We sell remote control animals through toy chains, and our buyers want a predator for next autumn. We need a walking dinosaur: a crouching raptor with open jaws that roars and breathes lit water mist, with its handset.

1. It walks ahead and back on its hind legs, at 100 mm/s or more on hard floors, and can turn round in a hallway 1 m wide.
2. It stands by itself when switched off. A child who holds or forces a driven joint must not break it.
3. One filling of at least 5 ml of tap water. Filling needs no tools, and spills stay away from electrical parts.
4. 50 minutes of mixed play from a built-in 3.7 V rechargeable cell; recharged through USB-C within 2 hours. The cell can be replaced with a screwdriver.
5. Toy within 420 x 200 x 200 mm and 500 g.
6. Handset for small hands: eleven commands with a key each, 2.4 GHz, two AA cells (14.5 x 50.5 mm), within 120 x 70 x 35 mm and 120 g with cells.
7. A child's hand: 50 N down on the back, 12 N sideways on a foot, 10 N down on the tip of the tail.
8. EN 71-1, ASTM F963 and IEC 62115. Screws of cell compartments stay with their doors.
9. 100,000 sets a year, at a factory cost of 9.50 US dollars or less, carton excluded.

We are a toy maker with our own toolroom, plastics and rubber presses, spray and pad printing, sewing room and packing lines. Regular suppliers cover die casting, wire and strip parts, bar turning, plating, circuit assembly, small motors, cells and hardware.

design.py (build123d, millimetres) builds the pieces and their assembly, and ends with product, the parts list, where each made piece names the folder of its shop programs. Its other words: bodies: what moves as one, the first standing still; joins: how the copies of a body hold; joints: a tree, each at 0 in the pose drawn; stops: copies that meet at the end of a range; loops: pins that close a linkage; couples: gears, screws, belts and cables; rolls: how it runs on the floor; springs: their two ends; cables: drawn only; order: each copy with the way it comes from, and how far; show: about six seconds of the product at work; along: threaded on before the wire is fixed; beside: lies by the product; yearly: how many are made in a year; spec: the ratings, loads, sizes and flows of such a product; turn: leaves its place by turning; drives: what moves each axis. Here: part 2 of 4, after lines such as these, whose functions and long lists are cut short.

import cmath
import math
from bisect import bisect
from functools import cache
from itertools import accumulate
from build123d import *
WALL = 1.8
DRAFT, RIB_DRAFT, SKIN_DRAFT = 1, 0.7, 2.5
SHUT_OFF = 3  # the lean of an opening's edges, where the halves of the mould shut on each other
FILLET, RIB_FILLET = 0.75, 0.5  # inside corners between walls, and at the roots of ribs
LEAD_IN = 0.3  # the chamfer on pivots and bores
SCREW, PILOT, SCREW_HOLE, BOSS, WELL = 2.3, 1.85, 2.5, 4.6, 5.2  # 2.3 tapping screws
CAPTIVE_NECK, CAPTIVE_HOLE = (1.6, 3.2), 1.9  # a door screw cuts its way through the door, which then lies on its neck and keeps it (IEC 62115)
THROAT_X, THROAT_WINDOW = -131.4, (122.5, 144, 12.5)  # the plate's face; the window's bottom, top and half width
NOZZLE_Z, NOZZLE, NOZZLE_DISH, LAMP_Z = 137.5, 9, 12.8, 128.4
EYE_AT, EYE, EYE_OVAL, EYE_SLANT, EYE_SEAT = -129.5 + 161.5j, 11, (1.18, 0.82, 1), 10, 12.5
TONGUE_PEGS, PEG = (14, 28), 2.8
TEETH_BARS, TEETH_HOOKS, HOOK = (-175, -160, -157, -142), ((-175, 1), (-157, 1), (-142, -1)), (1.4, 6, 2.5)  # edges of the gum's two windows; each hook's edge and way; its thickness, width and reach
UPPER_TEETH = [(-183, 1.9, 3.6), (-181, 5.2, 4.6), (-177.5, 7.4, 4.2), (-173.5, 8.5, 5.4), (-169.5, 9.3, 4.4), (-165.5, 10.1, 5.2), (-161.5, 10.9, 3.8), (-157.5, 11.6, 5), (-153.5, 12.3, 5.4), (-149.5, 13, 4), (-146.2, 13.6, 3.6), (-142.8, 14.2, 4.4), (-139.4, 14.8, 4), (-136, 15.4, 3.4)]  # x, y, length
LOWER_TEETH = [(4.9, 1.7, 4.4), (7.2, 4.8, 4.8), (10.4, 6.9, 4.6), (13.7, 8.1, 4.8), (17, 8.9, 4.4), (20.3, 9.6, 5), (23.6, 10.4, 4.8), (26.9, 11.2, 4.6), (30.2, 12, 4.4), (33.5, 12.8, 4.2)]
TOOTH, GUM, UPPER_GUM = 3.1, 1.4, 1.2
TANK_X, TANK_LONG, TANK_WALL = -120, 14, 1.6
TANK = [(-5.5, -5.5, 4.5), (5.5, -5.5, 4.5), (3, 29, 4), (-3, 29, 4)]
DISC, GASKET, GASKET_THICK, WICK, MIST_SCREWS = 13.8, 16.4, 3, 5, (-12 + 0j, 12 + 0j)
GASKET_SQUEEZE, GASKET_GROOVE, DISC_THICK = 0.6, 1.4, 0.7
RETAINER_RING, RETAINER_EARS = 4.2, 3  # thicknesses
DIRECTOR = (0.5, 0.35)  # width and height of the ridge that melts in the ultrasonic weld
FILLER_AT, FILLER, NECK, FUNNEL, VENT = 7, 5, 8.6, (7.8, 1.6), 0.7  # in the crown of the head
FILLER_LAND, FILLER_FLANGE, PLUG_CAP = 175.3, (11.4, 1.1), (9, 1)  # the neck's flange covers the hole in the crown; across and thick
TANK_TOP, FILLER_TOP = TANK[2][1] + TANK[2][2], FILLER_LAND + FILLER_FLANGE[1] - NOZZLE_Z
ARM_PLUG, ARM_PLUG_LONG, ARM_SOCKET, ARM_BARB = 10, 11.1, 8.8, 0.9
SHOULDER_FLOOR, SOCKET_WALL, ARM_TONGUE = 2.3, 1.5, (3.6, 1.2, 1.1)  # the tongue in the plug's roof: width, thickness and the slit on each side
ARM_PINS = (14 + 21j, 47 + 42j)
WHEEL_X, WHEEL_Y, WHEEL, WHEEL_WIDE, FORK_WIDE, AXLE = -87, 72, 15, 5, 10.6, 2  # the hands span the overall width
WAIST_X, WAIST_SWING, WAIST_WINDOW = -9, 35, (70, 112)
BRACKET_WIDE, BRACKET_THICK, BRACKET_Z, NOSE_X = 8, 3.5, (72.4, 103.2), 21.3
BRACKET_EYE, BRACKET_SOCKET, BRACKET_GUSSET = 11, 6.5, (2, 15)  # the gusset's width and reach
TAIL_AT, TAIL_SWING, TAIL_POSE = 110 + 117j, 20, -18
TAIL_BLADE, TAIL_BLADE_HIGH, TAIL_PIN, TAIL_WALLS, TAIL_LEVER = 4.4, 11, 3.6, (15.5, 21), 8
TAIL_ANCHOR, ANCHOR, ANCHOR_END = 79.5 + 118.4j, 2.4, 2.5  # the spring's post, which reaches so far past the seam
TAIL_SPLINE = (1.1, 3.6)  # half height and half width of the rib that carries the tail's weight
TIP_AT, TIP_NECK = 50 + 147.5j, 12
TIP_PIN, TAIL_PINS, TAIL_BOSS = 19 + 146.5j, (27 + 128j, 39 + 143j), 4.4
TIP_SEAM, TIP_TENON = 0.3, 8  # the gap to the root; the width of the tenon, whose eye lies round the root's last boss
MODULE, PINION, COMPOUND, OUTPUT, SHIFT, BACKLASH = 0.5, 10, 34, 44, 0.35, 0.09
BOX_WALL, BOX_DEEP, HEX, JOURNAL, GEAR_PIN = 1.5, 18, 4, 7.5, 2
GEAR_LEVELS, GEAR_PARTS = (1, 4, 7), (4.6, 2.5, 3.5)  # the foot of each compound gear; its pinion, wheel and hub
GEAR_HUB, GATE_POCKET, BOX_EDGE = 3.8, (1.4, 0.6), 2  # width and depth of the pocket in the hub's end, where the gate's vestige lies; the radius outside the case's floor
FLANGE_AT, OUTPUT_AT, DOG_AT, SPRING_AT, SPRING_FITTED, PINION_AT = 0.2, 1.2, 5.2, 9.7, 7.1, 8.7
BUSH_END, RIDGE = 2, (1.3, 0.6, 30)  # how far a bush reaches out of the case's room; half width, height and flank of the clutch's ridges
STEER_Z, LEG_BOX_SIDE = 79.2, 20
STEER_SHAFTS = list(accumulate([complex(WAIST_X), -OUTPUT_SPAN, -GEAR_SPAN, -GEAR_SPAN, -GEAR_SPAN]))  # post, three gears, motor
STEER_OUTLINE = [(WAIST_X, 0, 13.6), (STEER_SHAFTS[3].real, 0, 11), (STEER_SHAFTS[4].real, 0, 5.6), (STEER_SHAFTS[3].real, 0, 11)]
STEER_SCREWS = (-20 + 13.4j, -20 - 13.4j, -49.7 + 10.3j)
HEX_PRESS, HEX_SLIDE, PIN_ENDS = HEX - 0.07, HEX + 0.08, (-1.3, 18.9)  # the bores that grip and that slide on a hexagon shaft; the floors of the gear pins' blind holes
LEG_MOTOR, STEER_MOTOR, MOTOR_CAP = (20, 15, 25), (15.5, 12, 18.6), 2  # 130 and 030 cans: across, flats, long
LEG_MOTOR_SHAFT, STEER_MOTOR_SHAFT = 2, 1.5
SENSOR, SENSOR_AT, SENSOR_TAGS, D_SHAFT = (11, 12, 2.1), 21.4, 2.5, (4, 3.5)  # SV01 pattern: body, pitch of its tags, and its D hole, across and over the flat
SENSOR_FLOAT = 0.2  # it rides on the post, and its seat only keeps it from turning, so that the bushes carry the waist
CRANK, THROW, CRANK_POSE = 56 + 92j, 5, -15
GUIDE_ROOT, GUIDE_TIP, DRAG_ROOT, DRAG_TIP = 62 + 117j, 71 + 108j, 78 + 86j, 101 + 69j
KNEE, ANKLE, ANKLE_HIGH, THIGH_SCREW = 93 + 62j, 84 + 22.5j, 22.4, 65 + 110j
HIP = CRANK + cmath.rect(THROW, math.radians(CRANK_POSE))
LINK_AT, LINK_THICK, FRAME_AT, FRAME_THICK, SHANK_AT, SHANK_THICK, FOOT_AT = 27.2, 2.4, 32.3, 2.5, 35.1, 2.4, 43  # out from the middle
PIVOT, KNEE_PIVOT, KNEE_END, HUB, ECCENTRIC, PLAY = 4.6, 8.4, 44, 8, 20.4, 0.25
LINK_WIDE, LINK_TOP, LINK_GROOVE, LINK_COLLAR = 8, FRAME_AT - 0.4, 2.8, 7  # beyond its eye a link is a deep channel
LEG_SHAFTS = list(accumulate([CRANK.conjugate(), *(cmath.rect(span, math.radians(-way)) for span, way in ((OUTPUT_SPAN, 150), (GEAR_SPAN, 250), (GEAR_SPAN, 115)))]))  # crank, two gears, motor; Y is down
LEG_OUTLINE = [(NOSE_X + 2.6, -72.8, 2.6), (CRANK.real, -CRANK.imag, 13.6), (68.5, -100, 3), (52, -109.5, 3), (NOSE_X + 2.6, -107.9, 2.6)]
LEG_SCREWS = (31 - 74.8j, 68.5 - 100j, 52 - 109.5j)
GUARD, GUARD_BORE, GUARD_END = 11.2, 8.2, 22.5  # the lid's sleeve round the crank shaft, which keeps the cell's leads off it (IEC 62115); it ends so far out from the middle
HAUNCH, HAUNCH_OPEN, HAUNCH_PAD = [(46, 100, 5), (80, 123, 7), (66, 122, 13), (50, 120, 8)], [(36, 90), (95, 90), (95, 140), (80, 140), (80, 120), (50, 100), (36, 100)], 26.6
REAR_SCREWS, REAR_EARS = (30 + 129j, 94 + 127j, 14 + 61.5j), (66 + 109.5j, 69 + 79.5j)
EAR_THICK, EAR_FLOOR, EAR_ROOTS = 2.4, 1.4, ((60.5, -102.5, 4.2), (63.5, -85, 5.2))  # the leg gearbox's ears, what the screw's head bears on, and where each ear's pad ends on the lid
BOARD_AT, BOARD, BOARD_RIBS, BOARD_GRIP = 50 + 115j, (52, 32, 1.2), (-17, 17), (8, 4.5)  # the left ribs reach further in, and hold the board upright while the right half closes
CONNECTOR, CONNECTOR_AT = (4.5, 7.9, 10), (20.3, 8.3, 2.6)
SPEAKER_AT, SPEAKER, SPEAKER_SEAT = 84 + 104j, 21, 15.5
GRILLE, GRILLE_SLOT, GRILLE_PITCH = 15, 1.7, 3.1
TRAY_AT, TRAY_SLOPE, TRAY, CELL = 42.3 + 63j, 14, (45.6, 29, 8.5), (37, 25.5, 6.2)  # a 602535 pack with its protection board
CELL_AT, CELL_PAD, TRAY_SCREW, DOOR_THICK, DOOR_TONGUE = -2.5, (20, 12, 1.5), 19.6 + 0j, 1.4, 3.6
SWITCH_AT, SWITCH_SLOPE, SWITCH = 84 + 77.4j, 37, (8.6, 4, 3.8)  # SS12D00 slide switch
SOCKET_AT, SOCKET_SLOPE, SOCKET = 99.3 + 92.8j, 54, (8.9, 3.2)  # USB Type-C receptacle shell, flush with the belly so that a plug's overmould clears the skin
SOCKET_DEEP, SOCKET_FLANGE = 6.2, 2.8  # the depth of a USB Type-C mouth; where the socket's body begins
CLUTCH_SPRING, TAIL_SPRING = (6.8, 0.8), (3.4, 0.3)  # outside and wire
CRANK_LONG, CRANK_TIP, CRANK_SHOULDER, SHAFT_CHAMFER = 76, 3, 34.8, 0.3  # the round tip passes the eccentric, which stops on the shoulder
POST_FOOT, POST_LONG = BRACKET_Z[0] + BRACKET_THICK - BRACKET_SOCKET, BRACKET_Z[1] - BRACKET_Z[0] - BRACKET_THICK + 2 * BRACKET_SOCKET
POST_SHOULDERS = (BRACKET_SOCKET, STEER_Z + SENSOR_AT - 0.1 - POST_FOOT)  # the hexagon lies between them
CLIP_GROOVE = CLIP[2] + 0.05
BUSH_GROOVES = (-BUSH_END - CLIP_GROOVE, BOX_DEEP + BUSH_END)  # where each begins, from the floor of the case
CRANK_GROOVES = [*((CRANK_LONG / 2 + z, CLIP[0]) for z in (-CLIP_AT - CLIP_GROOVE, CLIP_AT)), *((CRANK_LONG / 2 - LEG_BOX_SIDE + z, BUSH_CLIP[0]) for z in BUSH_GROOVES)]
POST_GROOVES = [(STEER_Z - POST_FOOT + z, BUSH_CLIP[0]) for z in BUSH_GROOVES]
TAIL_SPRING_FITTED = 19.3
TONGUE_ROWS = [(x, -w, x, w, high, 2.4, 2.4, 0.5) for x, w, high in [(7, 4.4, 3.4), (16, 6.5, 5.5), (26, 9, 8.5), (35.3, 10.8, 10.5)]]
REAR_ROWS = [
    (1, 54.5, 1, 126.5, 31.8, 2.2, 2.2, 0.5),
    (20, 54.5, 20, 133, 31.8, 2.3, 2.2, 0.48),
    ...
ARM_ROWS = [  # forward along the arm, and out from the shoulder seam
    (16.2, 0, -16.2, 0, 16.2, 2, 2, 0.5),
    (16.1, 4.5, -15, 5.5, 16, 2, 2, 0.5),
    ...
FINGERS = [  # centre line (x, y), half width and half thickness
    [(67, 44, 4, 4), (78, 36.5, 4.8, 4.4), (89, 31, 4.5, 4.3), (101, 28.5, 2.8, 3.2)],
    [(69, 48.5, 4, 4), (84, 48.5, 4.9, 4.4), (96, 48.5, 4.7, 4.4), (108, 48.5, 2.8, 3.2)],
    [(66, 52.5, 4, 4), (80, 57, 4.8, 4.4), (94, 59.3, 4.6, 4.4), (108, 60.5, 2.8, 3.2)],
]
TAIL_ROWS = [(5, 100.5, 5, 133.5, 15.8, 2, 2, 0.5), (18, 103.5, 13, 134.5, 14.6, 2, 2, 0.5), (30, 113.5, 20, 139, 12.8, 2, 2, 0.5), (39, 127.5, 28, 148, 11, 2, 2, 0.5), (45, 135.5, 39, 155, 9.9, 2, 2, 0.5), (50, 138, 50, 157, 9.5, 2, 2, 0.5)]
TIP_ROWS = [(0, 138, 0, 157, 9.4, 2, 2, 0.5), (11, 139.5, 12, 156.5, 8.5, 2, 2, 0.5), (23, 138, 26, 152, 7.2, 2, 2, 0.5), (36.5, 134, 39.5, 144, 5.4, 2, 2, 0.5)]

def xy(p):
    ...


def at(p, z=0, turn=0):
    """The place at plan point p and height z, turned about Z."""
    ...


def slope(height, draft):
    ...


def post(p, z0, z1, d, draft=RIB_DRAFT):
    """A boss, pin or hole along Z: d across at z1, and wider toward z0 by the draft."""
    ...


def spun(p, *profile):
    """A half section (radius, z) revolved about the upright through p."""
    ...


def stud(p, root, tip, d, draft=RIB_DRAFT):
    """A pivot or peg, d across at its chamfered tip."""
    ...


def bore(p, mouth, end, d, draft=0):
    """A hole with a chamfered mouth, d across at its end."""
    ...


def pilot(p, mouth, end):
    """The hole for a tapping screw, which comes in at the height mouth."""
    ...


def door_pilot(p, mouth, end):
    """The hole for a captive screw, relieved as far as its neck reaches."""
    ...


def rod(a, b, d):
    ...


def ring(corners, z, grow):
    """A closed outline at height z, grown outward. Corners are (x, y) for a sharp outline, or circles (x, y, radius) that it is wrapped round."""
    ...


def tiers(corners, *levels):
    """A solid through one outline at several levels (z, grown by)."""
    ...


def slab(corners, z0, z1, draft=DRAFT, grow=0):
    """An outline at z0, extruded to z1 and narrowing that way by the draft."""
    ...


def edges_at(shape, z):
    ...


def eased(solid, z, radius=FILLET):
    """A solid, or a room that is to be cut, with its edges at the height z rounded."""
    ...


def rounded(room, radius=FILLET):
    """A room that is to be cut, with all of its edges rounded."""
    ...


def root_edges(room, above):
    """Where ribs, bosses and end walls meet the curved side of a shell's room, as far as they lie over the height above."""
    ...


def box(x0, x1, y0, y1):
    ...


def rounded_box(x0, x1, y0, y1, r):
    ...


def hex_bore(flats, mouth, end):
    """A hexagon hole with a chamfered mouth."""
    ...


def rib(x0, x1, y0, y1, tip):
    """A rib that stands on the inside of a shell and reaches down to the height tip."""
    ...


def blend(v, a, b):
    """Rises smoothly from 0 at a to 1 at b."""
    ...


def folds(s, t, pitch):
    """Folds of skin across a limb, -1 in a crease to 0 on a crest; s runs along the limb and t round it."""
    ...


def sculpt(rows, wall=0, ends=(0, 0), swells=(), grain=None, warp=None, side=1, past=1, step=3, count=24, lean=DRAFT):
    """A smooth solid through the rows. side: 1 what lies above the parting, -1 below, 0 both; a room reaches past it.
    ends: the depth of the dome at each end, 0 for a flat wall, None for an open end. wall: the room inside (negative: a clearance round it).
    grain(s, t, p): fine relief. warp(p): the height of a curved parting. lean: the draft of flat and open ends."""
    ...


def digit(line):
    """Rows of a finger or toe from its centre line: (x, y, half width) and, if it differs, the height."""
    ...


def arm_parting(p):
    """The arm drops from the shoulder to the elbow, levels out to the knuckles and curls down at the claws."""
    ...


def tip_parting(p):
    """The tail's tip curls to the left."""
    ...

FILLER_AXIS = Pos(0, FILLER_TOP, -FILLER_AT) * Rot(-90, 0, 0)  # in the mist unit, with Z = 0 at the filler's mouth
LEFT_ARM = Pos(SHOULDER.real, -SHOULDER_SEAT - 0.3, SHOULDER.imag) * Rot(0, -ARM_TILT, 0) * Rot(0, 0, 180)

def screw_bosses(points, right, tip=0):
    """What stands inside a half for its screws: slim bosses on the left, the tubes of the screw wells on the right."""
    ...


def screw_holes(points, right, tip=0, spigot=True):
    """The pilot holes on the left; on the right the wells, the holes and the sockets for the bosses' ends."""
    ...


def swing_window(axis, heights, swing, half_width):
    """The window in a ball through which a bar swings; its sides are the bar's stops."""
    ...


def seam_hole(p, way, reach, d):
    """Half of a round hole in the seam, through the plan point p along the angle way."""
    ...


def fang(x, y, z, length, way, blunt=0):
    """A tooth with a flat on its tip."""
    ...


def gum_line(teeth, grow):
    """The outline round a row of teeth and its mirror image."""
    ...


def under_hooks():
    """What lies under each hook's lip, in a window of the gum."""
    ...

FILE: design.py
def make_upper_teeth():
    """Three hooks reach through the seam of the palate, and the halves of the head trap them."""
    with BuildPart() as teeth:
        extrude(Face(gum_line(UPPER_TEETH, TOOTH / 2 + 0.1)), amount=UPPER_GUM, dir=(0, 0, -1))
        for window in (TEETH_BARS[:2], TEETH_BARS[2:]):
            extrude(Face(gum_line(UPPER_TEETH, -TOOTH / 2 - 0.1)) & Face(ring(box(*window, -20, 20), 0, 0)), amount=UPPER_GUM, both=True, mode=Mode.SUBTRACT)
        add([fang(x, way * y, -UPPER_GUM, length - 0.8, -1) for x, y, length in UPPER_TEETH for way in (1, -1)])
        for (edge, way), under in zip(TEETH_HOOKS, under_hooks()):
            add(slab(box(*sorted((edge - way * HOOK[0], edge + way * HOOK[2])), -HOOK[1] / 2, HOOK[1] / 2), 0, WALL + 1.4, RIB_DRAFT) - under)
    return teeth.part


def make_lower_teeth():
    with BuildPart() as teeth:
        extrude(Face(gum_line(LOWER_TEETH, TOOTH / 2 + 0.1)), amount=GUM, dir=(0, 0, -1))
        add([fang(x, way * y, 0, length + 0.5, 1, 0.45) for x, y, length in LOWER_TEETH for way in (1, -1)])
        with Locations([(x, 0) for x in TONGUE_PEGS]):
            Hole((PEG + 0.35) / 2)
    return teeth.part


def make_tongue():
    with BuildPart() as room:
        add(sculpt(TONGUE_ROWS, WALL + 0.3, ends=(5, 5), past=2, count=12))
        add([post((x, 0), 12, -2, PEG + 1.2) for x in TONGUE_PEGS], mode=Mode.SUBTRACT)
    with BuildPart() as tongue:
        add(sculpt(TONGUE_ROWS, ends=(5, 5), swells=[(11, 0, 40, 0, 1.6, -0.7)], step=1.5))
        add(room.part, mode=Mode.SUBTRACT)
        add([stud((x, 0), 0, -GUM - 4, PEG - 0.05) for x in TONGUE_PEGS])
    return tongue.part


def make_eye():
    with BuildPart() as eye:
        with BuildSketch(Plane.XZ):
            with BuildLine():
                Polyline((EYE / 2 - 0.05, 3.2), (EYE / 2, 0), (EYE / 2 + 1.2, 0), (EYE / 2 + 1.2, -1.2), (EYE / 2 - 1.3, -1.2), (EYE / 2 - 1.45, 2.7))
                ThreePointArc((EYE / 2 - 1.45, 2.7), (2.3, 4.2), (0, 4.8))
                Line((0, 4.8), (0, 6.3))
                ThreePointArc((0, 6.3), (3.1, 5.5), (EYE / 2 - 0.05, 3.2))
            make_face()
        revolve()
        scale(by=EYE_OVAL, about=(0, 0, 0))
    return eye.part


def make_throat_plate():
    """The dark wall of the mouth, dished round its nozzle, which reaches back to the mist disc's retainer; a groove runs down to the lamp."""
    front, back, lamp, (low, high, half) = TANK_X - THROAT_X, GASKET_THICK + RETAINER_RING, LAMP_Z - NOZZLE_Z, THROAT_WINDOW
    with BuildPart() as plate:
        add(slab([(-7, low - NOZZLE_Z + 4.4, 4.5), (7, low - NOZZLE_Z + 4.4, 4.5), (half - 1, -3, 2), (half - 1, high - NOZZLE_Z + 0.2, 2), (1 - half, high - NOZZLE_Z + 0.2, 2), (1 - half, -3, 2)], front, front - 1.5, 0))
        add(spun((0, 0), (NOZZLE_DISH / 2 + 0.6, front - 1.5), (NOZZLE / 2 + 1.1, back)))
        add(spun((0, 0), (NOZZLE_DISH / 2, front), (NOZZLE / 2, back + 1.4), (NOZZLE / 2 - 0.1, back)), mode=Mode.SUBTRACT)
        add([post((0, lamp), front + 1, front - 1.5, 3.1, 0), slab(box(-1, 1, lamp, -NOZZLE / 2), front + 0.1, front - 0.5, 10)], mode=Mode.SUBTRACT)
    return plate.part


def make_tank():
    """Its neck passes through the crown, and the flange sheds over the skin what misses the funnel."""
    flange, thick = FILLER_FLANGE[0] / 2, FILLER_FLANGE[1]
    drawn = -slope(FILLER_AT, RIB_DRAFT)
    with BuildPart() as tank:
        add(tiers(TANK, (0, drawn), (-FILLER_AT, 0), (-TANK_LONG, drawn)))
        add(FILLER_AXIS * spun((0, 0), (NECK / 2, TANK_TOP - FILLER_TOP - 1), (NECK / 2, -thick - 0.07), (flange, -thick), (flange, 0)))
        add([post(p, -FILLER_AT, GASKET_THICK, BOSS) for p in MIST_SCREWS])
        add(slab(box(MIST_SCREWS[0].real, MIST_SCREWS[1].real, -1.8, 1.8), 0, -FILLER_AT, -RIB_DRAFT))  # webs to the bosses
        add(post((0, 0), 0, GASKET_THICK - 0.4, GASKET + 2.4, 0))  # seat of the gasket
        add([slab(TANK, -TANK_WALL, -TANK_LONG - 1, -RIB_DRAFT, -TANK_WALL), post((0, 0), 0, GASKET_THICK + 1, GASKET, 0)], mode=Mode.SUBTRACT)
        add([post((0, 0), -TANK_WALL - 1, 1, WICK, 0), filler_core(), lead_notch(0.9)], mode=Mode.SUBTRACT)
        add([pilot(p, GASKET_THICK, -4.2) for p in MIST_SCREWS], mode=Mode.SUBTRACT)
    return tank.part


def lead_notch(floor):
    """The way out for the mist disc's leads, on its dry side."""
    return slab(box(-1.1, 1.1, 4, GASKET), floor, 5, 0)


def filler_core(reach=1):
    """The bore of the neck with its funnel, and all that lies over the flange."""
    inside, flange = TANK_TOP - TANK_WALL - 1.5 - FILLER_TOP, FILLER_FLANGE[0] / 2
    bore_ = (FILLER / 2 - slope(inside + FUNNEL[1], 0.5), inside), (FILLER / 2, -FUNNEL[1]), (FUNNEL[0] / 2, 0)
    return FILLER_AXIS * spun((0, 0), *bore_, (flange + 0.5, 0), (flange + 0.5 + slope(reach, DRAFT), reach))


def make_tank_lid():
    """Its spigot locates it in the tank's mouth. The ridge round it is the energy director, drawn into the rim that it melts with."""
    mouth, (wide, high) = slope(TANK_LONG - TANK_WALL, RIB_DRAFT) - TANK_WALL, DIRECTOR
    with BuildPart() as lid:
        add(slab(TANK, 0, -TANK_WALL, 0))
        add(tiers(TANK, (0, mouth - 0.08), (0.9, mouth - 0.08), (1.2, mouth - 0.08 - LEAD_IN)) - slab(TANK, 0, 1.2, 0, mouth - 1.3))
        add(tiers(TANK, (0, (mouth + wide) / 2), (high, mouth / 2 + 0.03)) - tiers(TANK, (0, (mouth - wide) / 2), (high, mouth / 2 - 0.03)))
    return lid.part


def make_disc_gasket():
    with BuildPart() as gasket:
        add(post((0, 0), 0, GASKET_THICK + GASKET_SQUEEZE, GASKET, 0))
        add([post((0, 0), -1, 5, NOZZLE + 2, 0), post((0, 0), GASKET_GROOVE, GASKET_GROOVE + DISC_THICK, DISC, 0), lead_notch(GASKET_GROOVE)], mode=Mode.SUBTRACT)
    return gasket.part


def make_disc_retainer():
    """A deep ring: under the gasket's 55 N it bows 0.1, at 8 MPa."""
    with BuildPart() as retainer:
        add(slab([(*xy(MIST_SCREWS[0]), BOSS / 2 + 0.3), (0, -3, 5), (*xy(MIST_SCREWS[1]), BOSS / 2 + 0.3), (0, 3, 5)], 0, RETAINER_EARS, RIB_DRAFT))
        add(post((0, 0), 0, RETAINER_RING, GASKET + 0.6))
        add(post((0, 0), RETAINER_RING, 0, NOZZLE - 0.6, 2), mode=Mode.SUBTRACT)
        with Locations([xy(p) for p in MIST_SCREWS]):
            Hole(SCREW_HOLE / 2)
    return retainer.part


def make_filler_plug():
    """It seals in the neck, its bead catches under the tank's roof, and its lip is for a fingernail. The vent lets air in, and is too fine to let water out."""
    stem, roof, (cap, thick) = FILLER / 2 + 0.25, TANK_TOP - TANK_WALL - FILLER_TOP, PLUG_CAP
    with BuildPart() as plug:
        add(spun((0, 0), (stem - 0.7, roof - 2.2), (stem + 0.25, roof - 0.8), (stem + 0.25, roof - 0.5), (stem - 0.1, roof - 0.1), (stem, 0.3 - FUNNEL[1]), (FUNNEL[0] / 2, 0)))
        add(slab([(0, 0, cap / 2), (6.5, 0, 2)], 0, thick, 10))
        add(post((0, 0), thick + 1, roof - 1, 2.2, 1), mode=Mode.SUBTRACT)
        Hole(VENT / 2)
    return plug.part


def wheel_in_arm():
    return (LEFT_ARM.inverse() * Pos(WHEEL_X, -WHEEL_Y, WHEEL / 2)).position


def plug_half_width(y):
    return ARM_PLUG / 2 - 0.1 - slope(y - 0.7, RIB_DRAFT)


def arm_barb():
    """It rides on the tip of the plug's tongue, which dips 0.8 (1.6% strain) until the square ledge clicks in behind the socket."""
    catch, end, top = -ARM_SOCKET - 0.45, 0.1 - ARM_PLUG_LONG, plug_half_width(-ARM_PLUG_LONG)
    with BuildPart() as barb:
        with BuildSketch(Plane.YZ):
            Polygon((catch, top - 0.5), (catch, top + ARM_BARB), (catch - 0.3, top + ARM_BARB), (end, top + 0.05), (end, top - 0.5), align=None)
        extrude(amount=ARM_TONGUE[0] / 2 - 0.2, both=True)
    return barb.part


def tongue_relief():
    """What frees the tongue: a slit on each side, and all that lies under it."""
    wide, thick, slit = ARM_TONGUE
    under, end = plug_half_width(-ARM_PLUG_LONG / 2) - thick, -ARM_PLUG_LONG - 1
    slits = [slab(box(way * wide / 2, way * (wide / 2 + slit), end, -0.05), ARM_PLUG, -1, -0.2) for way in (1, -1)]
    return slab(box(-wide / 2 - slit / 2, wide / 2 + slit / 2, end, -0.05), under, -1, 0).fuse(*slits)


def arm_plug_half(way, grow=0):
    """Half of the square plug: it tapers toward the chest as the socket does, and leans in from the parting."""
    half, lean = lambda y: plug_half_width(y) + grow, slope(1, DRAFT)
    sections = [Wire.make_polygon([(k * (half(y) - z * lean), y + z * lean * (y < 0), way * z) for k, z in ((-1, -2 + grow), (1, -2 + grow), (1, half(y)), (-1, half(y)))]) for y in (3 - grow, -ARM_PLUG_LONG - grow)]
    return Solid.make_loft(sections, ruled=True)


def below_parting(warp, xs, ys, lift=0, depth=-70):
    """All that lies under a curved parting (over it, if depth is positive)."""
    tops = [[Vector(x, y, warp(complex(x, y)) + lift) for y in ys] for x in xs]
    return Solid.make_loft([Wire([Edge.make_spline(top, parameters=list(ys)), *Wire.make_polygon([top[-1], (top[0].X, ys[-1], depth), (top[0].X, ys[0], depth), top[0]], close=False).edges()]) for top in tops])


@cache
def arm_half(way):
    """The upper (1) or lower (-1) half of the left arm. The lower one carries the wheel's fork."""
    wheel = wheel_in_arm()
    ribbed = lambda s, t, p: 0.55 * folds(s, t, 3.5) * blend(s, 4, 10)
    knuckled = lambda s, t, p: 0.35 * folds(s, t, 3.6) * (1 - blend(s, 19, 22)) - 0.3 * blend(s, 22, 24)
    with BuildPart() as room:
        add(sculpt(ARM_ROWS, WALL, ends=(0, 9), warp=arm_parting, side=way, past=2.8, step=2.5, count=14))
        add(rounded(arm_plug_half(way, -1.6), RIB_FILLET) if way < 0 else arm_plug_half(way, -1.6))
        add([post(p, arm_parting(p) + way * 25, arm_parting(p) + (-3 if way > 0 else -1.5), PEG + 0.8 if way > 0 else BOSS) for p in ARM_PINS], mode=Mode.SUBTRACT)
        if way < 0:
            add(rounded(fork(-1.6, wheel.Z + 12), RIB_FILLET))
    with BuildPart() as half:
        add(sculpt(ARM_ROWS, ends=(0, 9), warp=arm_parting, side=way, grain=ribbed, step=0.75, count=16))
        for k, line in enumerate(FINGERS):
            add(sculpt(digit(line), ends=(3, 3), warp=arm_parting, side=way, grain=knuckled, past=1.3 + 0.3 * k, step=0.9, count=10))
        add(arm_plug_half(way))
        add(fork_on_pad() if way < 0 else arm_barb())
        add(below_parting(arm_parting, range(-24, 117, 2), range(-14, 71, 2), 0, -70 * way), mode=Mode.SUBTRACT)
        add(room.part, mode=Mode.SUBTRACT)
        if way > 0:
            add([stud(p, arm_parting(p) + 2, arm_parting(p) - 4.5, PEG - 0.55) for p in ARM_PINS])
            add(tongue_relief(), mode=Mode.SUBTRACT)
        else:
            slot = rounded(slab(box(wheel.X - 20, wheel.X + 20, wheel.Y - WHEEL_WIDE / 2 - 0.4, wheel.Y + WHEEL_WIDE / 2 + 0.4), wheel.Z + WHEEL / 2 + 2, wheel.Z - 9, -RIB_DRAFT))
            add([slot, axle_hole(), *(post(p, arm_parting(p) + 2, arm_parting(p) - 5.2, PEG - 0.48) for p in ARM_PINS)], mode=Mode.SUBTRACT)
    return half.part


def fork(grow, bottom):
    """The wheel's fork, upright at the back and raked in front, from inside the palm down to bottom."""
    wheel, top = wheel_in_arm(), -14
    with BuildPart() as part:
        with BuildSketch(Plane.XZ.offset(-wheel.Y)):
            add(Face(ring([(wheel.X, wheel.Z, 4.4), (wheel.X + 3.2, top, 2), (wheel.X - 14, top, 2)], 0, grow)))
        extrude(amount=FORK_WIDE, both=True)
        add(slab(box(40, 90, wheel.Y - FORK_WIDE / 2, wheel.Y + FORK_WIDE / 2), bottom, top - 4 - grow, -RIB_DRAFT, grow), mode=Mode.INTERSECT)
    return part.part


def palm_pad():
    """The flat pad under the palm, from which the fork comes down."""
    wheel = wheel_in_arm()
    pad = slab(rounded_box(wheel.X - 15, wheel.X + 8, wheel.Y - 7.4, wheel.Y + 7.4, 3), -22, -36, 3)
    return pad - Pos(wheel.X, wheel.Y, -30) * Rot(0, -12, 0) * slab(box(-30, 30, -20, 20), 0, -20, 0)


def fork_on_pad():
    with BuildPart() as part:
        add([fork(0, wheel_in_arm().Z - 6), palm_pad()])
        fillet(part.faces().filter_by(lambda face: face.inner_wires()).sort_by(Axis.Z)[0].inner_wires()[0].edges(), FILLET)
    return part.part


def axle_hole(first=-FORK_WIDE / 2 - 1, last=FORK_WIDE / 2 + 1):
    wheel = wheel_in_arm()
    return rod((wheel.X, wheel.Y + first, wheel.Z), (wheel.X, wheel.Y + last, wheel.Z), AXLE - 0.02)


def mirrored(piece, about=Plane.XY):
    with BuildPart() as other:
        add(piece)
        mirror(about=about, mode=Mode.REPLACE)
    return other.part


def make_left_arm_top():
    return arm_half(1)


def make_left_arm_bottom():
    return arm_half(-1)


def make_right_arm_top():
    return mirrored(arm_half(1), Plane.XZ)


def make_right_arm_bottom():
    return mirrored(arm_half(-1), Plane.XZ)


def make_wheel():
    with BuildPart() as wheel:
        Cylinder(WHEEL / 2, WHEEL_WIDE)
        fillet(wheel.edges().filter_by(GeomType.CIRCLE), 1.8)
        for way in (1, -1):
            add(post((0, 0), way * WHEEL_WIDE, way * 1.2, WHEEL - 5, 3) - post((0, 0), 0, way * WHEEL_WIDE, 4.4, 3), mode=Mode.SUBTRACT)
        Hole((AXLE + PLAY - 0.05) / 2)
    return wheel.part


def haunch(wall=0):
    """The pad that swells out of the flank behind the thigh."""
    return tiers(HAUNCH, (10 - wall, 3 - wall), (HAUNCH_PAD - 3 - wall, 0.4 - wall), (HAUNCH_PAD - wall if wall else FRAME_AT - 0.7, -wall))


@cache
def rear_skin():
    hollow = [slab(HAUNCH, HAUNCH_PAD, FRAME_AT, -DRAFT, -WALL), slab(HAUNCH_OPEN, HAUNCH_PAD, FRAME_AT, -30)]  # leaves a lip along the thigh cover's front and top
    with BuildPart() as skin:
        add(sculpt(REAR_ROWS, ends=(None, 13.8), grain=lambda s, t, p: 0.5 * folds(s, t, 4.4) * (1 - blend(p.real, 100, 108)), step=0.9, count=30, lean=SHUT_OFF))
        add(haunch().cut(*hollow))
        add([post(CRANK, 15, FRAME_AT - 0.4, HUB + 5, DRAFT), *(post(p, 15, LINK_AT - 0.1, PIVOT + 3, DRAFT) for p in (GUIDE_ROOT, DRAG_ROOT))])
        add(post(REAR_EARS[1], 15, FRAME_AT - 0.4, WELL + 3, DRAFT))  # the leg frame slides on it when it is pushed in
        add([stud(p, LINK_AT - 1, LINK_AT + LINK_THICK + 0.3, PIVOT, 0) for p in (GUIDE_ROOT, DRAG_ROOT)])
    return skin.part


def fence(place, wide, near, far):
    """Three low walls round a switch or socket in the belly, with a chamfered mouth and a gap for its leads."""
    walls = slab(box(-wide / 2 - 1.5, wide / 2 + 1.5, near - 3, far + 1.5), -3, 36, -RIB_DRAFT)
    pocket = tiers(box(-wide / 2, wide / 2, near - 4, far), (-4, 0.5), (0, 0.5), (0.6, -0.05), (37, -0.05 - slope(37, RIB_DRAFT)))
    return place * walls.cut(pocket, slab(box(-wide / 2 + 1.2, wide / 2 - 1.2, far - 1, far + 3), -4, 37, RIB_DRAFT))


def board_rib(x, reach):
    """A rib with a slot 1.4 wide for the board's edge, and a V that gathers it from 1 off."""
    half = BOARD[1] / 2
    slot = tiers(box(x - 2, x + 2, -0.1, BOARD[2] + 0.1), (half - 1.8, 0), (half - reach + 1.2, slope(reach - 3, 0.5)), (half - reach - 0.1, 1))
    return at(BOARD_AT) * (rib(x - 0.6, x + 0.6, -2, BOARD[2] + 2, half - reach) - slot)


@cache
def rear_room():
    belly, (long, wide, high) = at(TRAY_AT, 0, TRAY_SLOPE) * Pos(0, DOOR_THICK, 0), TRAY
    with BuildPart() as room:
        add(sculpt(REAR_ROWS, WALL, ends=(None, 13.8), past=2, count=26, lean=SHUT_OFF))
        add(eased(haunch(WALL), HAUNCH_PAD - WALL))
        add(post(GUIDE_ROOT, 36, 21.5, PIVOT + 1), mode=Mode.SUBTRACT)
        for x in (-12, 10):
            seat = slab(box(x - 2, x + 2, -9, high + 0.15), wide / 2 + 0.2, 0, -RIB_DRAFT) + tiers(box(x - 2, x + 2, 3.9, 5.4), (wide / 2 + 2, 0), (wide / 2 + 0.9, 0), (wide / 2 + 0.1, 0.7))
            add(belly * (rib(x - 0.6, x + 0.6, -3, high + 0.1, wide / 2 - 1) - seat), mode=Mode.SUBTRACT)
        add([fence(at(SWITCH_AT, 0, SWITCH_SLOPE), SWITCH[0] + 0.3, 2, 2.3 + SWITCH[1]), fence(at(SOCKET_AT, 0, SOCKET_SLOPE), SOCKET[0] + 2.6, 2, 7.35)], mode=Mode.SUBTRACT)
        add(at(SOCKET_AT, 0, SOCKET_SLOPE) * rib(-SOCKET[0] / 2 - 2, SOCKET[0] / 2 + 2, 1.2, SOCKET_FLANGE - 0.2, -3), mode=Mode.SUBTRACT)  # seat of the socket, against the pull of its plug
        add([slab(box(TAIL_AT.real - 3.4, TAIL_AT.real + 3.4, *span), -3, 20, -RIB_DRAFT) for span in ((100, TAIL_AT.imag - 11), (TAIL_AT.imag + 11, 134))], mode=Mode.SUBTRACT)  # bearings of the tail arm
    return room.part


def rear_notches():
    """The openings in the rear body's seam."""
    long, wide, high = TRAY
    return [
        swing_window(TAIL_AT.real, (TAIL_AT.imag - 8, TAIL_AT.imag + 8), TAIL_SWING, TAIL_BLADE / 2),
        at(TRAY_AT, 0, TRAY_SLOPE) * slab(box(-long / 2 - 0.2, long / 2 + 0.2, -8, 4), wide / 2 + 0.2, -1, -SHUT_OFF),
        at(SWITCH_AT, 0, SWITCH_SLOPE) * slab(box(-2.4, 2.4, -2, 3.5), 1.15, -1, 0),
        at(SOCKET_AT, 0, SOCKET_SLOPE) * slab(box(-SOCKET[0] / 2 - 0.1, SOCKET[0] / 2 + 0.1, -2, 4), SOCKET[1] / 2 + 0.1, -1, 0),
    ]


def grille():
    """The speaker's slots, behind the left thigh."""
    slots = [(SPEAKER_AT + k * GRILLE_PITCH, 1j * math.sqrt(((GRILLE - GRILLE_SLOT) / 2) ** 2 - (k * GRILLE_PITCH) ** 2)) for k in range(-2, 3)]
    return [slab([(*xy(centre + way * half), GRILLE_SLOT / 2) for way in (1, -1)], 20, 30, -DRAFT) for centre, half in slots]


def rear_half(right):
    lid = LEG_BOX_SIDE - BOX_DEEP
    ear = EAR_THICK - lid if right else lid
    with BuildPart() as room:
        add(rear_room())
        add([*screw_bosses(REAR_SCREWS, right, -3), *screw_bosses(REAR_EARS, right, ear)], mode=Mode.SUBTRACT)
        add([board_rib(x, BOARD_GRIP[right]) for x in BOARD_RIBS], mode=Mode.SUBTRACT)
        roots = root_edges(room.part, 0)
        fillet(roots.filter_by_position(Axis.X, 5, 40) + roots.filter_by_position(Axis.X, 40, 73).filter_by_position(Axis.Y, 0, 90), RIB_FILLET)  # before and under the haunch
        if right:
            x, z = xy(LEG_SHAFTS[-1].conjugate())
            add([rib(x - 3.5, x + 3.5, z - 0.7, z + 0.7, BOX_WALL - lid + LEG_MOTOR[2] + MOTOR_CAP + 0.25), post(TAIL_ANCHOR, 36, ANCHOR_END + 0.2, ANCHOR)], mode=Mode.SUBTRACT)  # these keep the motor and the spring's hook on
        else:
            add(post(SPEAKER_AT, 36, SPEAKER_SEAT - 2.5, SPEAKER + 2.6) - post(SPEAKER_AT, 0, SPEAKER_SEAT, SPEAKER + 0.15, 0) - post(SPEAKER_AT, 0, 37, SPEAKER - 2.4), mode=Mode.SUBTRACT)
            add([post(SPEAKER_AT, 36, 20.3, GRILLE + 2), post(TAIL_ANCHOR, 36, -ANCHOR_END, ANCHOR)], mode=Mode.SUBTRACT)
    with BuildPart() as half:
        add(rear_skin())
        add(room.part, mode=Mode.SUBTRACT)
        if not right:
            add([post(TAIL_ANCHOR, 0, -ANCHOR_END, ANCHOR), *(stud(p, 0, -0.9, BOSS, 0) for p in REAR_SCREWS)])
        holes = [*screw_holes(REAR_SCREWS, right), *screw_holes(REAR_EARS, right, ear + right * (EAR_FLOOR - 2.8), False), *rear_notches(), seam_hole(TAIL_AT, 90, 13.4, TAIL_PIN + PLAY)]
        holes += [post(CRANK, 20, 34, HUB + 2 * PLAY), *(pilot(p, LINK_AT + LINK_THICK + 0.3, 20) for p in (GUIDE_ROOT, DRAG_ROOT))]
        holes += [] if right else [*grille(), post(REAR_EARS[1], 34, 23.6, WELL), post(REAR_EARS[1], 24, 17, 2.2)]  # the last two core out a boss
        add(holes, mode=Mode.SUBTRACT)
        if right:
            mirror(about=Plane.XY, mode=Mode.REPLACE)
    return half.part


def make_rear_left():
    return rear_half(False)


def make_rear_right():
    return rear_half(True)

def tail_notch():
    return seam_hole(TIP_AT, 0, 3.5, TIP_NECK)


@cache
def tail_half(right):
    """Half of the tail's root. Two cross walls take the arm's blade; the end wall holds the tip's neck, and the last boss its tenon."""
    with BuildPart() as room:
        add(sculpt(TAIL_ROWS, WALL, ends=(None, 0), past=2, step=2.5, count=16, lean=SHUT_OFF))
        for x in TAIL_WALLS:
            slots = [slab(box(x - 2, x + 3, TAIL_AT.imag - high, TAIL_AT.imag + high), wide + 0.1, -4, 0, 0.1) for high, wide in ((TAIL_BLADE_HIGH / 2, TAIL_BLADE / 2), TAIL_SPLINE)]
            add(rib(x, x + 1.3, 95, TAIL_AT.imag + 9, -3).cut(*slots), mode=Mode.SUBTRACT)
        add([post(p, 20, -3, TAIL_BOSS) for p in TAIL_PINS], mode=Mode.SUBTRACT)
        fillet(root_edges(room.part, 0).filter_by_position(Axis.X, TAIL_WALLS[0] - 1, TIP_AT.real), RIB_FILLET)
    with BuildPart() as half:
        add(sculpt(TAIL_ROWS, ends=(None, 0), grain=lambda s, t, p: 0.4 * folds(s, t, 3.7), step=0.8, count=16, lean=SHUT_OFF))
        add(tail_notch(), mode=Mode.SUBTRACT)
        add(room.part, mode=Mode.SUBTRACT)
        add([post(p, -1, 5, 2.25, 0) if right else stud(p, 0, -2.8, 2.2, 0) for p in TAIL_PINS], mode=Mode.SUBTRACT if right else Mode.ADD)
        if right:
            mirror(about=Plane.XY, mode=Mode.REPLACE)
    return half.part


def make_tail_left():
    return tail_half(False)


def make_tail_right():
    return tail_half(True)


def tip_half(way):
    """The left (1) or right (-1) half of the tail's tip; the flange on its neck is trapped in the root, and its tenon is pinned there.
    10 N at the tip bears on the boss with 40 N, at 3 MPa; the solvent cement only takes up the play."""
    neck = lambda first, last, d: rod((first - 1, TIP_AT.imag, 0), (last + 1, TIP_AT.imag, 0), d) & slab(box(first, last, 130, 165), -3 * way, 9 * way)
    seam, eye = tip_parting(TIP_PIN), TAIL_PINS[-1] - TIP_AT.real - TIP_SEAM
    tenon = slab([(*xy(p), TIP_TENON / 2) for p in (eye, (-3.5, TIP_AT.imag))], way * WALL, -way, -DRAFT)
    with BuildPart() as room:
        add([sculpt(TIP_ROWS, WALL, ends=(0, 6), warp=tip_parting, side=way, past=2.8, step=2.5, count=12), neck(-2.6, 3, TIP_NECK - 3.4)])
        add(post(TIP_PIN, seam + way * 15, seam - way * 4, PEG - 0.3 if way > 0 else BOSS - 0.3), mode=Mode.SUBTRACT)
    with BuildPart() as half:
        add(sculpt(TIP_ROWS, ends=(0, 6), warp=tip_parting, side=way, grain=lambda s, t, p: 0.3 * folds(s, t, 3.4), step=0.75, count=12))
        add([neck(-3, 1, TIP_NECK - 0.1), neck(-4.1, -2.5, TIP_NECK + 1.2), tenon])
        add(bore(eye, way * WALL, -2 * way, TAIL_BOSS + 0.2, DRAFT), mode=Mode.SUBTRACT)
        add(below_parting(tip_parting, range(-20, 47, 2), range(125, 166, 10), 0, -70 * way), mode=Mode.SUBTRACT)
        add(room.part, mode=Mode.SUBTRACT)
        add(post(TIP_PIN, seam + 2, seam - 3.5 - 0.7 * (way < 0), PEG - 0.55 + 0.07 * (way < 0)), mode=Mode.ADD if way > 0 else Mode.SUBTRACT)
    return half.part


def make_tail_tip_left():
    return tip_half(1)


def make_tail_tip_right():
    return tip_half(-1)


def make_tail_arm():
    """An upright pivot with an eye for the spring in front. Behind, a splined tongue carries the tail, and two prongs click into it; it pulls off with 30 N.
    The tongue's nose leads the way in, and ends free in the tail with the gate's vestige."""
    half, catch = TAIL_BLADE_HIGH / 2, TAIL_WALLS[1] + 1.5
    side = [(-5, 3), (-2, 7), (TAIL_WALLS[0] - 0.2, 7), (TAIL_WALLS[0] - 0.2, half), (catch, half), (catch + 0.4, half + 0.6), (catch + 0.8, half + 0.6), (catch + 3, half - 0.8), (catch + 3, half - 2), (10, half - 2), (10, half - 3), (catch, half - 3), (catch + 3.5, half - 4)]
    with BuildPart() as arm:
        with BuildSketch():
            Polygon(*[(x, -y) for x, y in side], *side[::-1], align=None)
        extrude(amount=TAIL_BLADE / 2, both=True)
        add([rod((0, -13.1, 0), (0, 13.1, 0), TAIL_PIN), rod((0, -10.7, 0), (0, 10.7, 0), TAIL_PIN + 1.6)])
        add([slab([(-TAIL_LEVER, 0, 1.9), (-4, 0, 2.8)], -0.8, 0.8, 0), *(slab(box(TAIL_WALLS[0] - 1, catch - 0.1, -TAIL_SPLINE[0], TAIL_SPLINE[0]), 0, way * TAIL_SPLINE[1]) for way in (1, -1))])
        with Locations((-TAIL_LEVER, 0)):
            Hole(0.7)
    return arm.part


def make_cell_tray():
    """The pocket is 1 deeper than the cell, which may swell into its foam pad."""
    (long, wide, high), pocket = TRAY, rounded_box(*(middle + way * (size / 2 + 0.4) for middle, size in zip((CELL_AT, 0), CELL) for way in (-1, 1)), 0.9)
    wall, y, half = CONNECTOR_AT[0] - CONNECTOR[0] / 2 - 0.05, CONNECTOR_AT[1], CONNECTOR[1] / 2 + 0.05
    with BuildPart() as tray:
        add(tiers(rounded_box(-long / 2, long / 2, -wide / 2, wide / 2, 1.5), (0, -0.07), (4, 0), (high, -0.07)))
        add(slab(box(-15, 13, -wide / 2 - 1.8, wide / 2 + 1.8), 4, 5.3, 0))  # rails
        add([eased(slab(pocket, -0.1, high - 1.3, RIB_DRAFT), high - 1.3), door_pilot(TRAY_SCREW, 0, high)], mode=Mode.SUBTRACT)
        add(eased(slab(rounded_box(wall, long / 2 - 1.3, 1.4 - wide / 2, -3, 0.9), -0.1, high - 1.3, RIB_DRAFT), high - 1.3), mode=Mode.SUBTRACT)
        add([slab(box(wall, long, y - half, y + half), 4, high + 1, -RIB_DRAFT), slab(box(wall, long, 3.4, wide / 2 - 1.6), 4, -1, -RIB_DRAFT)], mode=Mode.SUBTRACT)  # seat of the connector, and room to grip it
        add(slab(box(0, long, y - 2.8, y + 2.8), -0.1, 2.2, 0), mode=Mode.SUBTRACT)  # way for the cell's leads
    return tray.part


def make_cell_door():
    long, wide, _ = TRAY
    with BuildPart() as door:
        add(slab(rounded_box(-long / 2, long / 2, -wide / 2, wide / 2, 1.5), 0, -DOOR_THICK, 0))
        add(slab(box(-long / 2 - DOOR_TONGUE, 0, -3, 3), 0, -DOOR_THICK, 0))  # hooks over the belly's wall
        add(bore(TRAY_SCREW, -DOOR_THICK, 0, CAPTIVE_HOLE), mode=Mode.SUBTRACT)
    return door.part


def toothed(teeth, shift, z0, z1):
    """An involute spur gear, with a tooth on +X."""
    pitch, pressure = MODULE * teeth / 2, math.radians(20)
    base, tip, root = pitch * math.cos(pressure), pitch + MODULE * (0.95 + shift), pitch - MODULE * (1.25 - shift)
    involute = lambda r: math.tan(a := math.acos(min(base / r, 1))) - a
    half = lambda r: (MODULE * (math.pi / 2 + 2 * shift * math.tan(pressure)) - BACKLASH / 2) / (2 * pitch) + involute(pitch) - involute(r)
    point = lambda r, k, way: (*xy(cmath.rect(r, math.tau * k / teeth + way * half(r))), z0)
    edges = []
    for k in range(teeth):
        flanks = [[point(r, k, way) for r in (root, (root + tip) / 2, tip)] for way in (-1, 1)]
        edges += [Edge.make_three_point_arc(*flanks[0]), Edge.make_line(flanks[0][2], flanks[1][2]), Edge.make_three_point_arc(*flanks[1][::-1]), Edge.make_line(flanks[1][0], point(root, k + 1, -1))]
    return Solid.extrude(Face(Wire(edges)), (0, 0, z1 - z0))


def clutch_teeth(grow=0):
    """Six radial ridges. Under the spring's 19 N they ride over at 0.06 to 0.10 N m (friction 0.08 to 0.15), before either motor stalls."""
    half, high, flank = RIDGE
    crest = half - high / slope(1, flank)
    with BuildPart() as star:
        for turn in (0, 60, 120):
            with BuildSketch(Plane.YZ.rotated((0, 0, turn))):
                Polygon((-half - grow, -0.1), (half + grow, -0.1), (half + grow, 0), (crest + grow, high + grow), (-crest - grow, high + grow), (-half - grow, 0), align=None)
            extrude(amount=4 + 20 * grow, both=True)
    return star.part


def motor_pinion(shaft):
    with BuildPart() as pinion:
        add(toothed(PINION, SHIFT, 0, 7))
        add(bore((0, 0), 7, 0, shaft - 0.05), mode=Mode.SUBTRACT)
    return pinion.part


def make_motor_pinion():
    return motor_pinion(LEG_MOTOR_SHAFT)


def make_steering_pinion():
    return motor_pinion(STEER_MOTOR_SHAFT)


def make_compound_gear():
    pinion, wheel, hub = accumulate(GEAR_PARTS)
    with BuildPart() as gear:
        add([toothed(PINION, SHIFT, 0, pinion), toothed(COMPOUND, -SHIFT, pinion, wheel), post((0, 0), wheel, hub, GEAR_HUB)])
        add([bore((0, 0), 0, hub, GEAR_PIN + 0.1), slab(box(0, GEAR_HUB, -GATE_POCKET[0] / 2, GATE_POCKET[0] / 2), hub - GATE_POCKET[1], hub + 1, -SHUT_OFF)], mode=Mode.SUBTRACT)
    return gear.part


def make_clutch_gear():
    thick = DOG_AT - OUTPUT_AT
    with BuildPart() as gear:
        add([toothed(OUTPUT, -SHIFT, 0, thick), Pos(0, 0, thick) * clutch_teeth()])
        add(post((0, 0), -1, 1.8, 16.6, 2) - post((0, 0), 2, -2, 8.4, 2), mode=Mode.SUBTRACT)
        add(bore((0, 0), 0, thick + 1, 2 * HEX / math.sqrt(3) + 0.12), mode=Mode.SUBTRACT)
    return gear.part


def make_clutch_dog():
    with BuildPart() as dog:
        add(post((0, 0), 0, SPRING_AT - DOG_AT, 8.3))
        add([clutch_teeth(0.02), hex_bore(HEX_SLIDE, SPRING_AT - DOG_AT, -1)], mode=Mode.SUBTRACT)
    return dog.part


def make_shaft_bush():
    """It slides on the hexagon, and the clutch spring seats it on its clip."""
    with BuildPart() as bush:
        add([post((0, 0), 0, OUTPUT_AT - FLANGE_AT, JOURNAL + 1.7, 0), post((0, 0), 0, -BUSH_END - FLANGE_AT, JOURNAL - 0.2, 0)])
        chamfer(bush.edges().sort_by(Axis.Z)[0], LEAD_IN)
        add(hex_bore(HEX_SLIDE, OUTPUT_AT - FLANGE_AT, -3), mode=Mode.SUBTRACT)
    return bush.part


def coil(outer, wire, length):
    with BuildPart() as spring:
        with BuildSketch():
            Circle(outer / 2)
            Circle(outer / 2 - wire, mode=Mode.SUBTRACT)
        extrude(amount=length)
    return spring.part


def make_clutch_spring():
    return coil(*CLUTCH_SPRING, SPRING_FITTED)


def make_tail_spring():
    return coil(*TAIL_SPRING, TAIL_SPRING_FITTED)


def hex_shaft(length, tip, shoulders, grooves):
    """Hexagon bar between its shoulders, with round, chamfered ends, and grooves (from, diameter) for clips."""
    low, high = shoulders
    ends = [(tip / 2 - SHAFT_CHAMFER, 0), (tip / 2, SHAFT_CHAMFER), (tip / 2, low)], [(tip / 2, high), (tip / 2, length - SHAFT_CHAMFER), (tip / 2 - SHAFT_CHAMFER, length)]
    with BuildPart() as shaft:
        with BuildSketch(Plane.XY.offset(low)):
            RegularPolygon(HEX / 2, 6, major_radius=False)
        extrude(amount=high - low)
        chamfered = (HEX / 2, low), (HEX, low + HEX / 2), (HEX, high - HEX / 2), (HEX / 2, high)
        add(spun((0, 0), *chamfered), mode=Mode.INTERSECT)
        add([spun((0, 0), *end) for end in ends])
        for z, groove in grooves:
            with BuildSketch(Plane.XY.offset(z)):
                Circle(HEX)
                Circle(groove / 2, mode=Mode.SUBTRACT)
            extrude(amount=CLIP_GROOVE, mode=Mode.SUBTRACT)
    return shaft.part


def make_crank_shaft():
    """Each eccentric lies between a shoulder and a clip; two more clips take the clutch spring's push."""
    return hex_shaft(CRANK_LONG, CRANK_TIP, (CRANK_LONG / 2 - CRANK_SHOULDER, CRANK_LONG / 2 + CRANK_SHOULDER), CRANK_GROOVES)


def past_flat(z0, z1, play=0):
    """What the flat of the D takes away."""
    return slab(box(D_SHAFT[1] - D_SHAFT[0] / 2 + play / 2, HEX, -HEX, HEX), z0, z1, 0)


def d_bore(mouth, end, play):
    """A hole for the post's D end, with a chamfered mouth."""
    lead = mouth + math.copysign(LEAD_IN, end - mouth)
    flat = tiers(box(D_SHAFT[1] - D_SHAFT[0] / 2 + play / 2, HEX, -HEX, HEX), (mouth, -LEAD_IN), (lead, 0), (end, 0))
    return bore((0, 0), mouth, end, D_SHAFT[0] + play) - flat


def make_waist_post():
    """Its D ends are keyed in the brackets; the upper one also turns the centring wiper."""
    with BuildPart() as shaft:
        add(hex_shaft(POST_LONG, D_SHAFT[0], POST_SHOULDERS, POST_GROOVES))
        add([past_flat(0, POST_SHOULDERS[0]), past_flat(POST_SHOULDERS[1], POST_LONG)], mode=Mode.SUBTRACT)
    return shaft.part


def make_waist_bracket():
    """Pressed on the post down to the floor of its deep hub; its T head is trapped in the nose of the leg gearbox."""
    head, top, (wide, reach) = NOSE_X + BOX_WALL + 0.2 - WAIST_X, BRACKET_SOCKET + 1.2, BRACKET_GUSSET
    with BuildPart() as gusset:
        with BuildSketch(Plane.XZ):
            Polygon((0, 1), (reach, 1), (reach, BRACKET_THICK - 0.1), (BRACKET_WIDE / 2 - 0.5, top - 0.3), (0, top - 0.3), align=None)
        extrude(amount=wide, both=True)
        add(slab(box(-1, reach + 1, -wide / 2, wide / 2), 0, top), mode=Mode.INTERSECT)
    with BuildPart() as bracket:
        add([slab([(0, 0, BRACKET_WIDE / 2), (head - 2, 0, BRACKET_WIDE / 2)], 0, BRACKET_THICK, RIB_DRAFT), post((0, 0), 0, BRACKET_THICK, BRACKET_EYE)])
        add([slab(box(head, head + 2.6, -6.3, 6.3), 0, BRACKET_THICK, RIB_DRAFT), post((0, 0), 1, top, BRACKET_WIDE + 0.4), gusset.part])
        add(d_bore(0, BRACKET_SOCKET, HEX_PRESS - HEX), mode=Mode.SUBTRACT)
    return bracket.part


def can(size, grow=0):
    """The outline of a motor's can, flats across X."""
    across, flats, _ = size
    with BuildSketch() as outline:
        Circle(across / 2 + grow)
        Rectangle(flats + 2 * grow, 2 * across, mode=Mode.INTERSECT)
    return outline.sketch.face()


def gear_case(outline, shafts, screws, walls=()):
    """An open case with a bearing for the output, and bosses for the gear pins and the lid's screws."""
    with BuildPart() as room:
        add(slab(outline, BOX_DEEP, 0, DRAFT, -BOX_WALL))
        for wall in walls:
            add(wall, mode=Mode.SUBTRACT)
        fillet(edges_at(room, 0), FILLET)
        add([post(p, -0.5, BOX_DEEP + 0.5, BOSS - 0.2) for p in screws], mode=Mode.SUBTRACT)
    with BuildPart() as case:
        add([eased(slab(outline, BOX_DEEP, -BOX_WALL), -BOX_WALL, BOX_EDGE), *(post(p, BOX_DEEP, -BOX_WALL, BOSS) for p in screws)])
        add(room.part, mode=Mode.SUBTRACT)
        add([boss for p, level in zip(shafts[1:-1], GEAR_LEVELS) for boss in (post(p, -0.5, level - 0.2, 4.4), post(p, -1, PIN_ENDS[0] - 1, 4.2))])
        add([bore(shafts[0], 0, -3, JOURNAL), *(bore(p, level - 0.2, PIN_ENDS[0], GEAR_PIN + 0.04, 0.5) for p, level in zip(shafts[1:-1], GEAR_LEVELS))], mode=Mode.SUBTRACT)
        add([hole for p in screws for hole in (pilot(p, BOX_DEEP, 10.4), post(p, -BOX_WALL - 1, 9, 2))], mode=Mode.SUBTRACT)
    return case.part


def gear_lid(outline, shafts, screws, motor, ears=()):
    """A flat lid with the other bearing, and a sleeve that grips the motor."""
    top, seat = BOX_DEEP + BOX_WALL, at(shafts[-1], BOX_DEEP + BOX_WALL)
    with BuildPart() as lid:
        add([*(slab(part, BOX_DEEP, top, 0) for part in (outline, *ears)), *(post(p, BOX_DEEP, top, BOSS + 0.6, 0) for p in screws)])
        add([post(p, top - 0.5, level + sum(GEAR_PARTS) + 0.2, 4.2, DRAFT) for p, level in zip(shafts[1:-1], GEAR_LEVELS)])
        extrude(seat * can(motor, 1.2), amount=6, taper=RIB_DRAFT)
        extrude(seat * can(motor, -0.04), amount=2.6, mode=Mode.SUBTRACT)
        extrude(seat * Pos(0, 0, 2.6) * can(motor, 0.1), amount=3.4, taper=-DRAFT, mode=Mode.SUBTRACT)
        add([bore(p, level + sum(GEAR_PARTS) + 0.2, PIN_ENDS[1], GEAR_PIN + 0.04, 0.5) for p, level in zip(shafts[1:-1], GEAR_LEVELS)], mode=Mode.SUBTRACT)
        add([bore(shafts[0], BOX_DEEP, 21, JOURNAL), post(shafts[-1], 10, 21, 6.9, 0), *(post(p, 10, 21, SCREW_HOLE, 0) for p in screws)], mode=Mode.SUBTRACT)
    return lid.part


def make_steering_case():
    """A ring under the bearing comes down on the lower bracket when a hand presses on the chest."""
    with BuildPart() as case:
        add(gear_case(STEER_OUTLINE, STEER_SHAFTS, STEER_SCREWS))
        foot = BRACKET_Z[0] + BRACKET_THICK + 0.3 - STEER_Z
        add(post(STEER_SHAFTS[0], -BOX_WALL, foot, BRACKET_EYE) - post(STEER_SHAFTS[0], 0, foot, JOURNAL, 0))
    return case.part


def make_steering_lid():
    top = BOX_DEEP + BOX_WALL
    with BuildPart() as lid:
        add(gear_lid(STEER_OUTLINE, STEER_SHAFTS, STEER_SCREWS, STEER_MOTOR))
        seat = box(WAIST_X - SENSOR[0] / 2, WAIST_X + SENSOR[0] / 2, -SENSOR[1] / 2, SENSOR[1] / 2)
        brim, tags = SENSOR_AT + SENSOR[2] + 0.2, box(WAIST_X - SENSOR[0], WAIST_X, -SENSOR_TAGS - 1, SENSOR_TAGS + 1)
        add(slab(seat, top, brim, RIB_DRAFT, 1.3).cut(slab(seat, top, brim, -RIB_DRAFT, -1), slab(seat, SENSOR_AT, brim, -RIB_DRAFT, SENSOR_FLOAT), slab(tags, SENSOR_AT, brim, 0)))  # seat of the centring wiper, over the clip
    return lid.part


def bracket_slots():
    """Where the bracket arms pass the nose of the leg gearbox."""
    levels = (LEG_BOX_SIDE - BRACKET_WIDE / 2 - 0.05, 0.05), (BOX_DEEP, 0.13), (LEG_BOX_SIDE + BRACKET_WIDE / 2 + 0.05, 0.05)
    return [tiers(box(NOSE_X - 1, NOSE_X + BOX_WALL + 0.2, -z - BRACKET_THICK, -z), *levels) for z in BRACKET_Z]


def make_leg_case():
    back = NOSE_X + BOX_WALL + 2.9
    with BuildPart() as case:
        add(gear_case(LEG_OUTLINE, LEG_SHAFTS, LEG_SCREWS, [slab(box(back, back + 1.6, -115, -65), -0.5, BOX_DEEP + 0.5, RIB_DRAFT)]))  # a wall behind the brackets' heads
        add(bracket_slots(), mode=Mode.SUBTRACT)
    return case.part


def make_leg_lid():
    top = BOX_DEEP + BOX_WALL
    nose = box(NOSE_X + BOX_WALL, NOSE_X + BOX_WALL + 3, -BRACKET_Z[1] - BRACKET_THICK - 0.4, -BRACKET_Z[0] + 0.4)
    upper, lower = ((*xy(p.conjugate()), 3.9) for p in REAR_EARS)
    ears = [[upper, *((*xy(p), 2.8) for p in LEG_SCREWS[1:])], [lower, (*xy(CRANK.conjugate()), 9)]]  # clamped between the rear halves
    with BuildPart() as lid:
        add(gear_lid(LEG_OUTLINE, LEG_SHAFTS, LEG_SCREWS, LEG_MOTOR, ears))
        add([slab([(*xy(p.conjugate()), 3.7), root], BOX_DEEP + 1, BOX_DEEP + EAR_THICK) for p, root in zip(REAR_EARS, EAR_ROOTS)])
        add(slab([(x + 0.5 * (x > NOSE_X + 3), y) for x, y in nose], BOX_DEEP, LEG_BOX_SIDE + 7.8, RIB_DRAFT, BOX_WALL - 0.1))
        add(post(LEG_SHAFTS[0], top, LEG_BOX_SIDE + GUARD_END, GUARD) - post(LEG_SHAFTS[0], LEG_BOX_SIDE + GUARD_END, top, GUARD_BORE))
        add([slab(nose, BOX_DEEP, LEG_BOX_SIDE + 6.5, RIB_DRAFT), *bracket_slots(), *(post(p.conjugate(), 10, 21, SCREW_HOLE, 0) for p in REAR_EARS)], mode=Mode.SUBTRACT)
    return lid.part


def make_eccentric():
    """The hub runs in the body's side; the disc, on +X, runs in the leg frame, which the flange keeps on."""
    inner, outer, end = FRAME_AT - 0.2, FRAME_AT + FRAME_THICK + 0.2, LEG_BOX_SIDE - BUSH_GROOVES[0] + 0.5
    with BuildPart() as eccentric:
        add([stud((0, 0), inner, end, HUB - 0.17), stud((THROW, 0), outer, inner, ECCENTRIC, 0), post((THROW, 0), outer, outer + 1.2, ECCENTRIC + 2.4, 0)])
        add(post((THROW, 0), outer + 2, inner + 1.5, ECCENTRIC - 4, 2) - post((0, 0), inner, outer + 3, HUB - 0.6), mode=Mode.SUBTRACT)
        add([hex_bore(HEX_PRESS, inner - 4, CRANK_SHOULDER), post((0, 0), 40, CRANK_SHOULDER, CRANK_TIP + 0.2, 3), post((0, 0), end, inner - 4, HEX + 1.4)], mode=Mode.SUBTRACT)
    return eccentric.part


def link(length, plate_at, plate_thick):
    """An eye for a stud on the body, and a pin that points outward, with a collar up to the plate that it works."""
    pin_end = plate_at + plate_thick + 0.3
    with BuildPart() as bar:
        add(slab([(0, 0, LINK_WIDE / 2), (length, 0, LINK_WIDE / 2)], LINK_AT, LINK_TOP, RIB_DRAFT))
        add(slab(box(-LINK_WIDE, LINK_WIDE / 2 - 0.4, -LINK_WIDE, LINK_WIDE), LINK_AT + LINK_THICK, pin_end, -RIB_DRAFT), mode=Mode.SUBTRACT)  # room for the screw's head
        add(slab([(x, 0, LINK_GROOVE / 2) for x in (LINK_WIDE - 1.2, length - LINK_COLLAR + 1.8)], LINK_AT + LINK_THICK, pin_end, -RIB_DRAFT), mode=Mode.SUBTRACT)
        add([post((length, 0), LINK_AT + 1, plate_at - 0.2, LINK_COLLAR), stud((length, 0), plate_at - 1, pin_end, PIVOT)])
        add([post((0, 0), LINK_AT, pin_end, PIVOT + PLAY, 0), pilot((length, 0), pin_end, LINK_AT)], mode=Mode.SUBTRACT)
    return bar.part


def make_guide_link():
    return link(abs(GUIDE_TIP - GUIDE_ROOT), FRAME_AT, FRAME_THICK)


def make_drag_link():
    return link(abs(DRAG_TIP - DRAG_ROOT), SHANK_AT, SHANK_THICK)


def frame_arm(z0, z1, grow=0):
    return slab([(*xy(HIP), 8), (*xy(KNEE), 6.4)], z0, z1, 0, grow)


def from_knee(distance):
    return xy(KNEE + (HIP - KNEE) * distance / abs(HIP - KNEE))


def frame_rim():
    """The outline of the wall that runs round the eccentric and on toward the knee."""
    return [(*xy(HIP), ECCENTRIC / 2 + 3.3), (*from_knee(10.4), 2.4)]
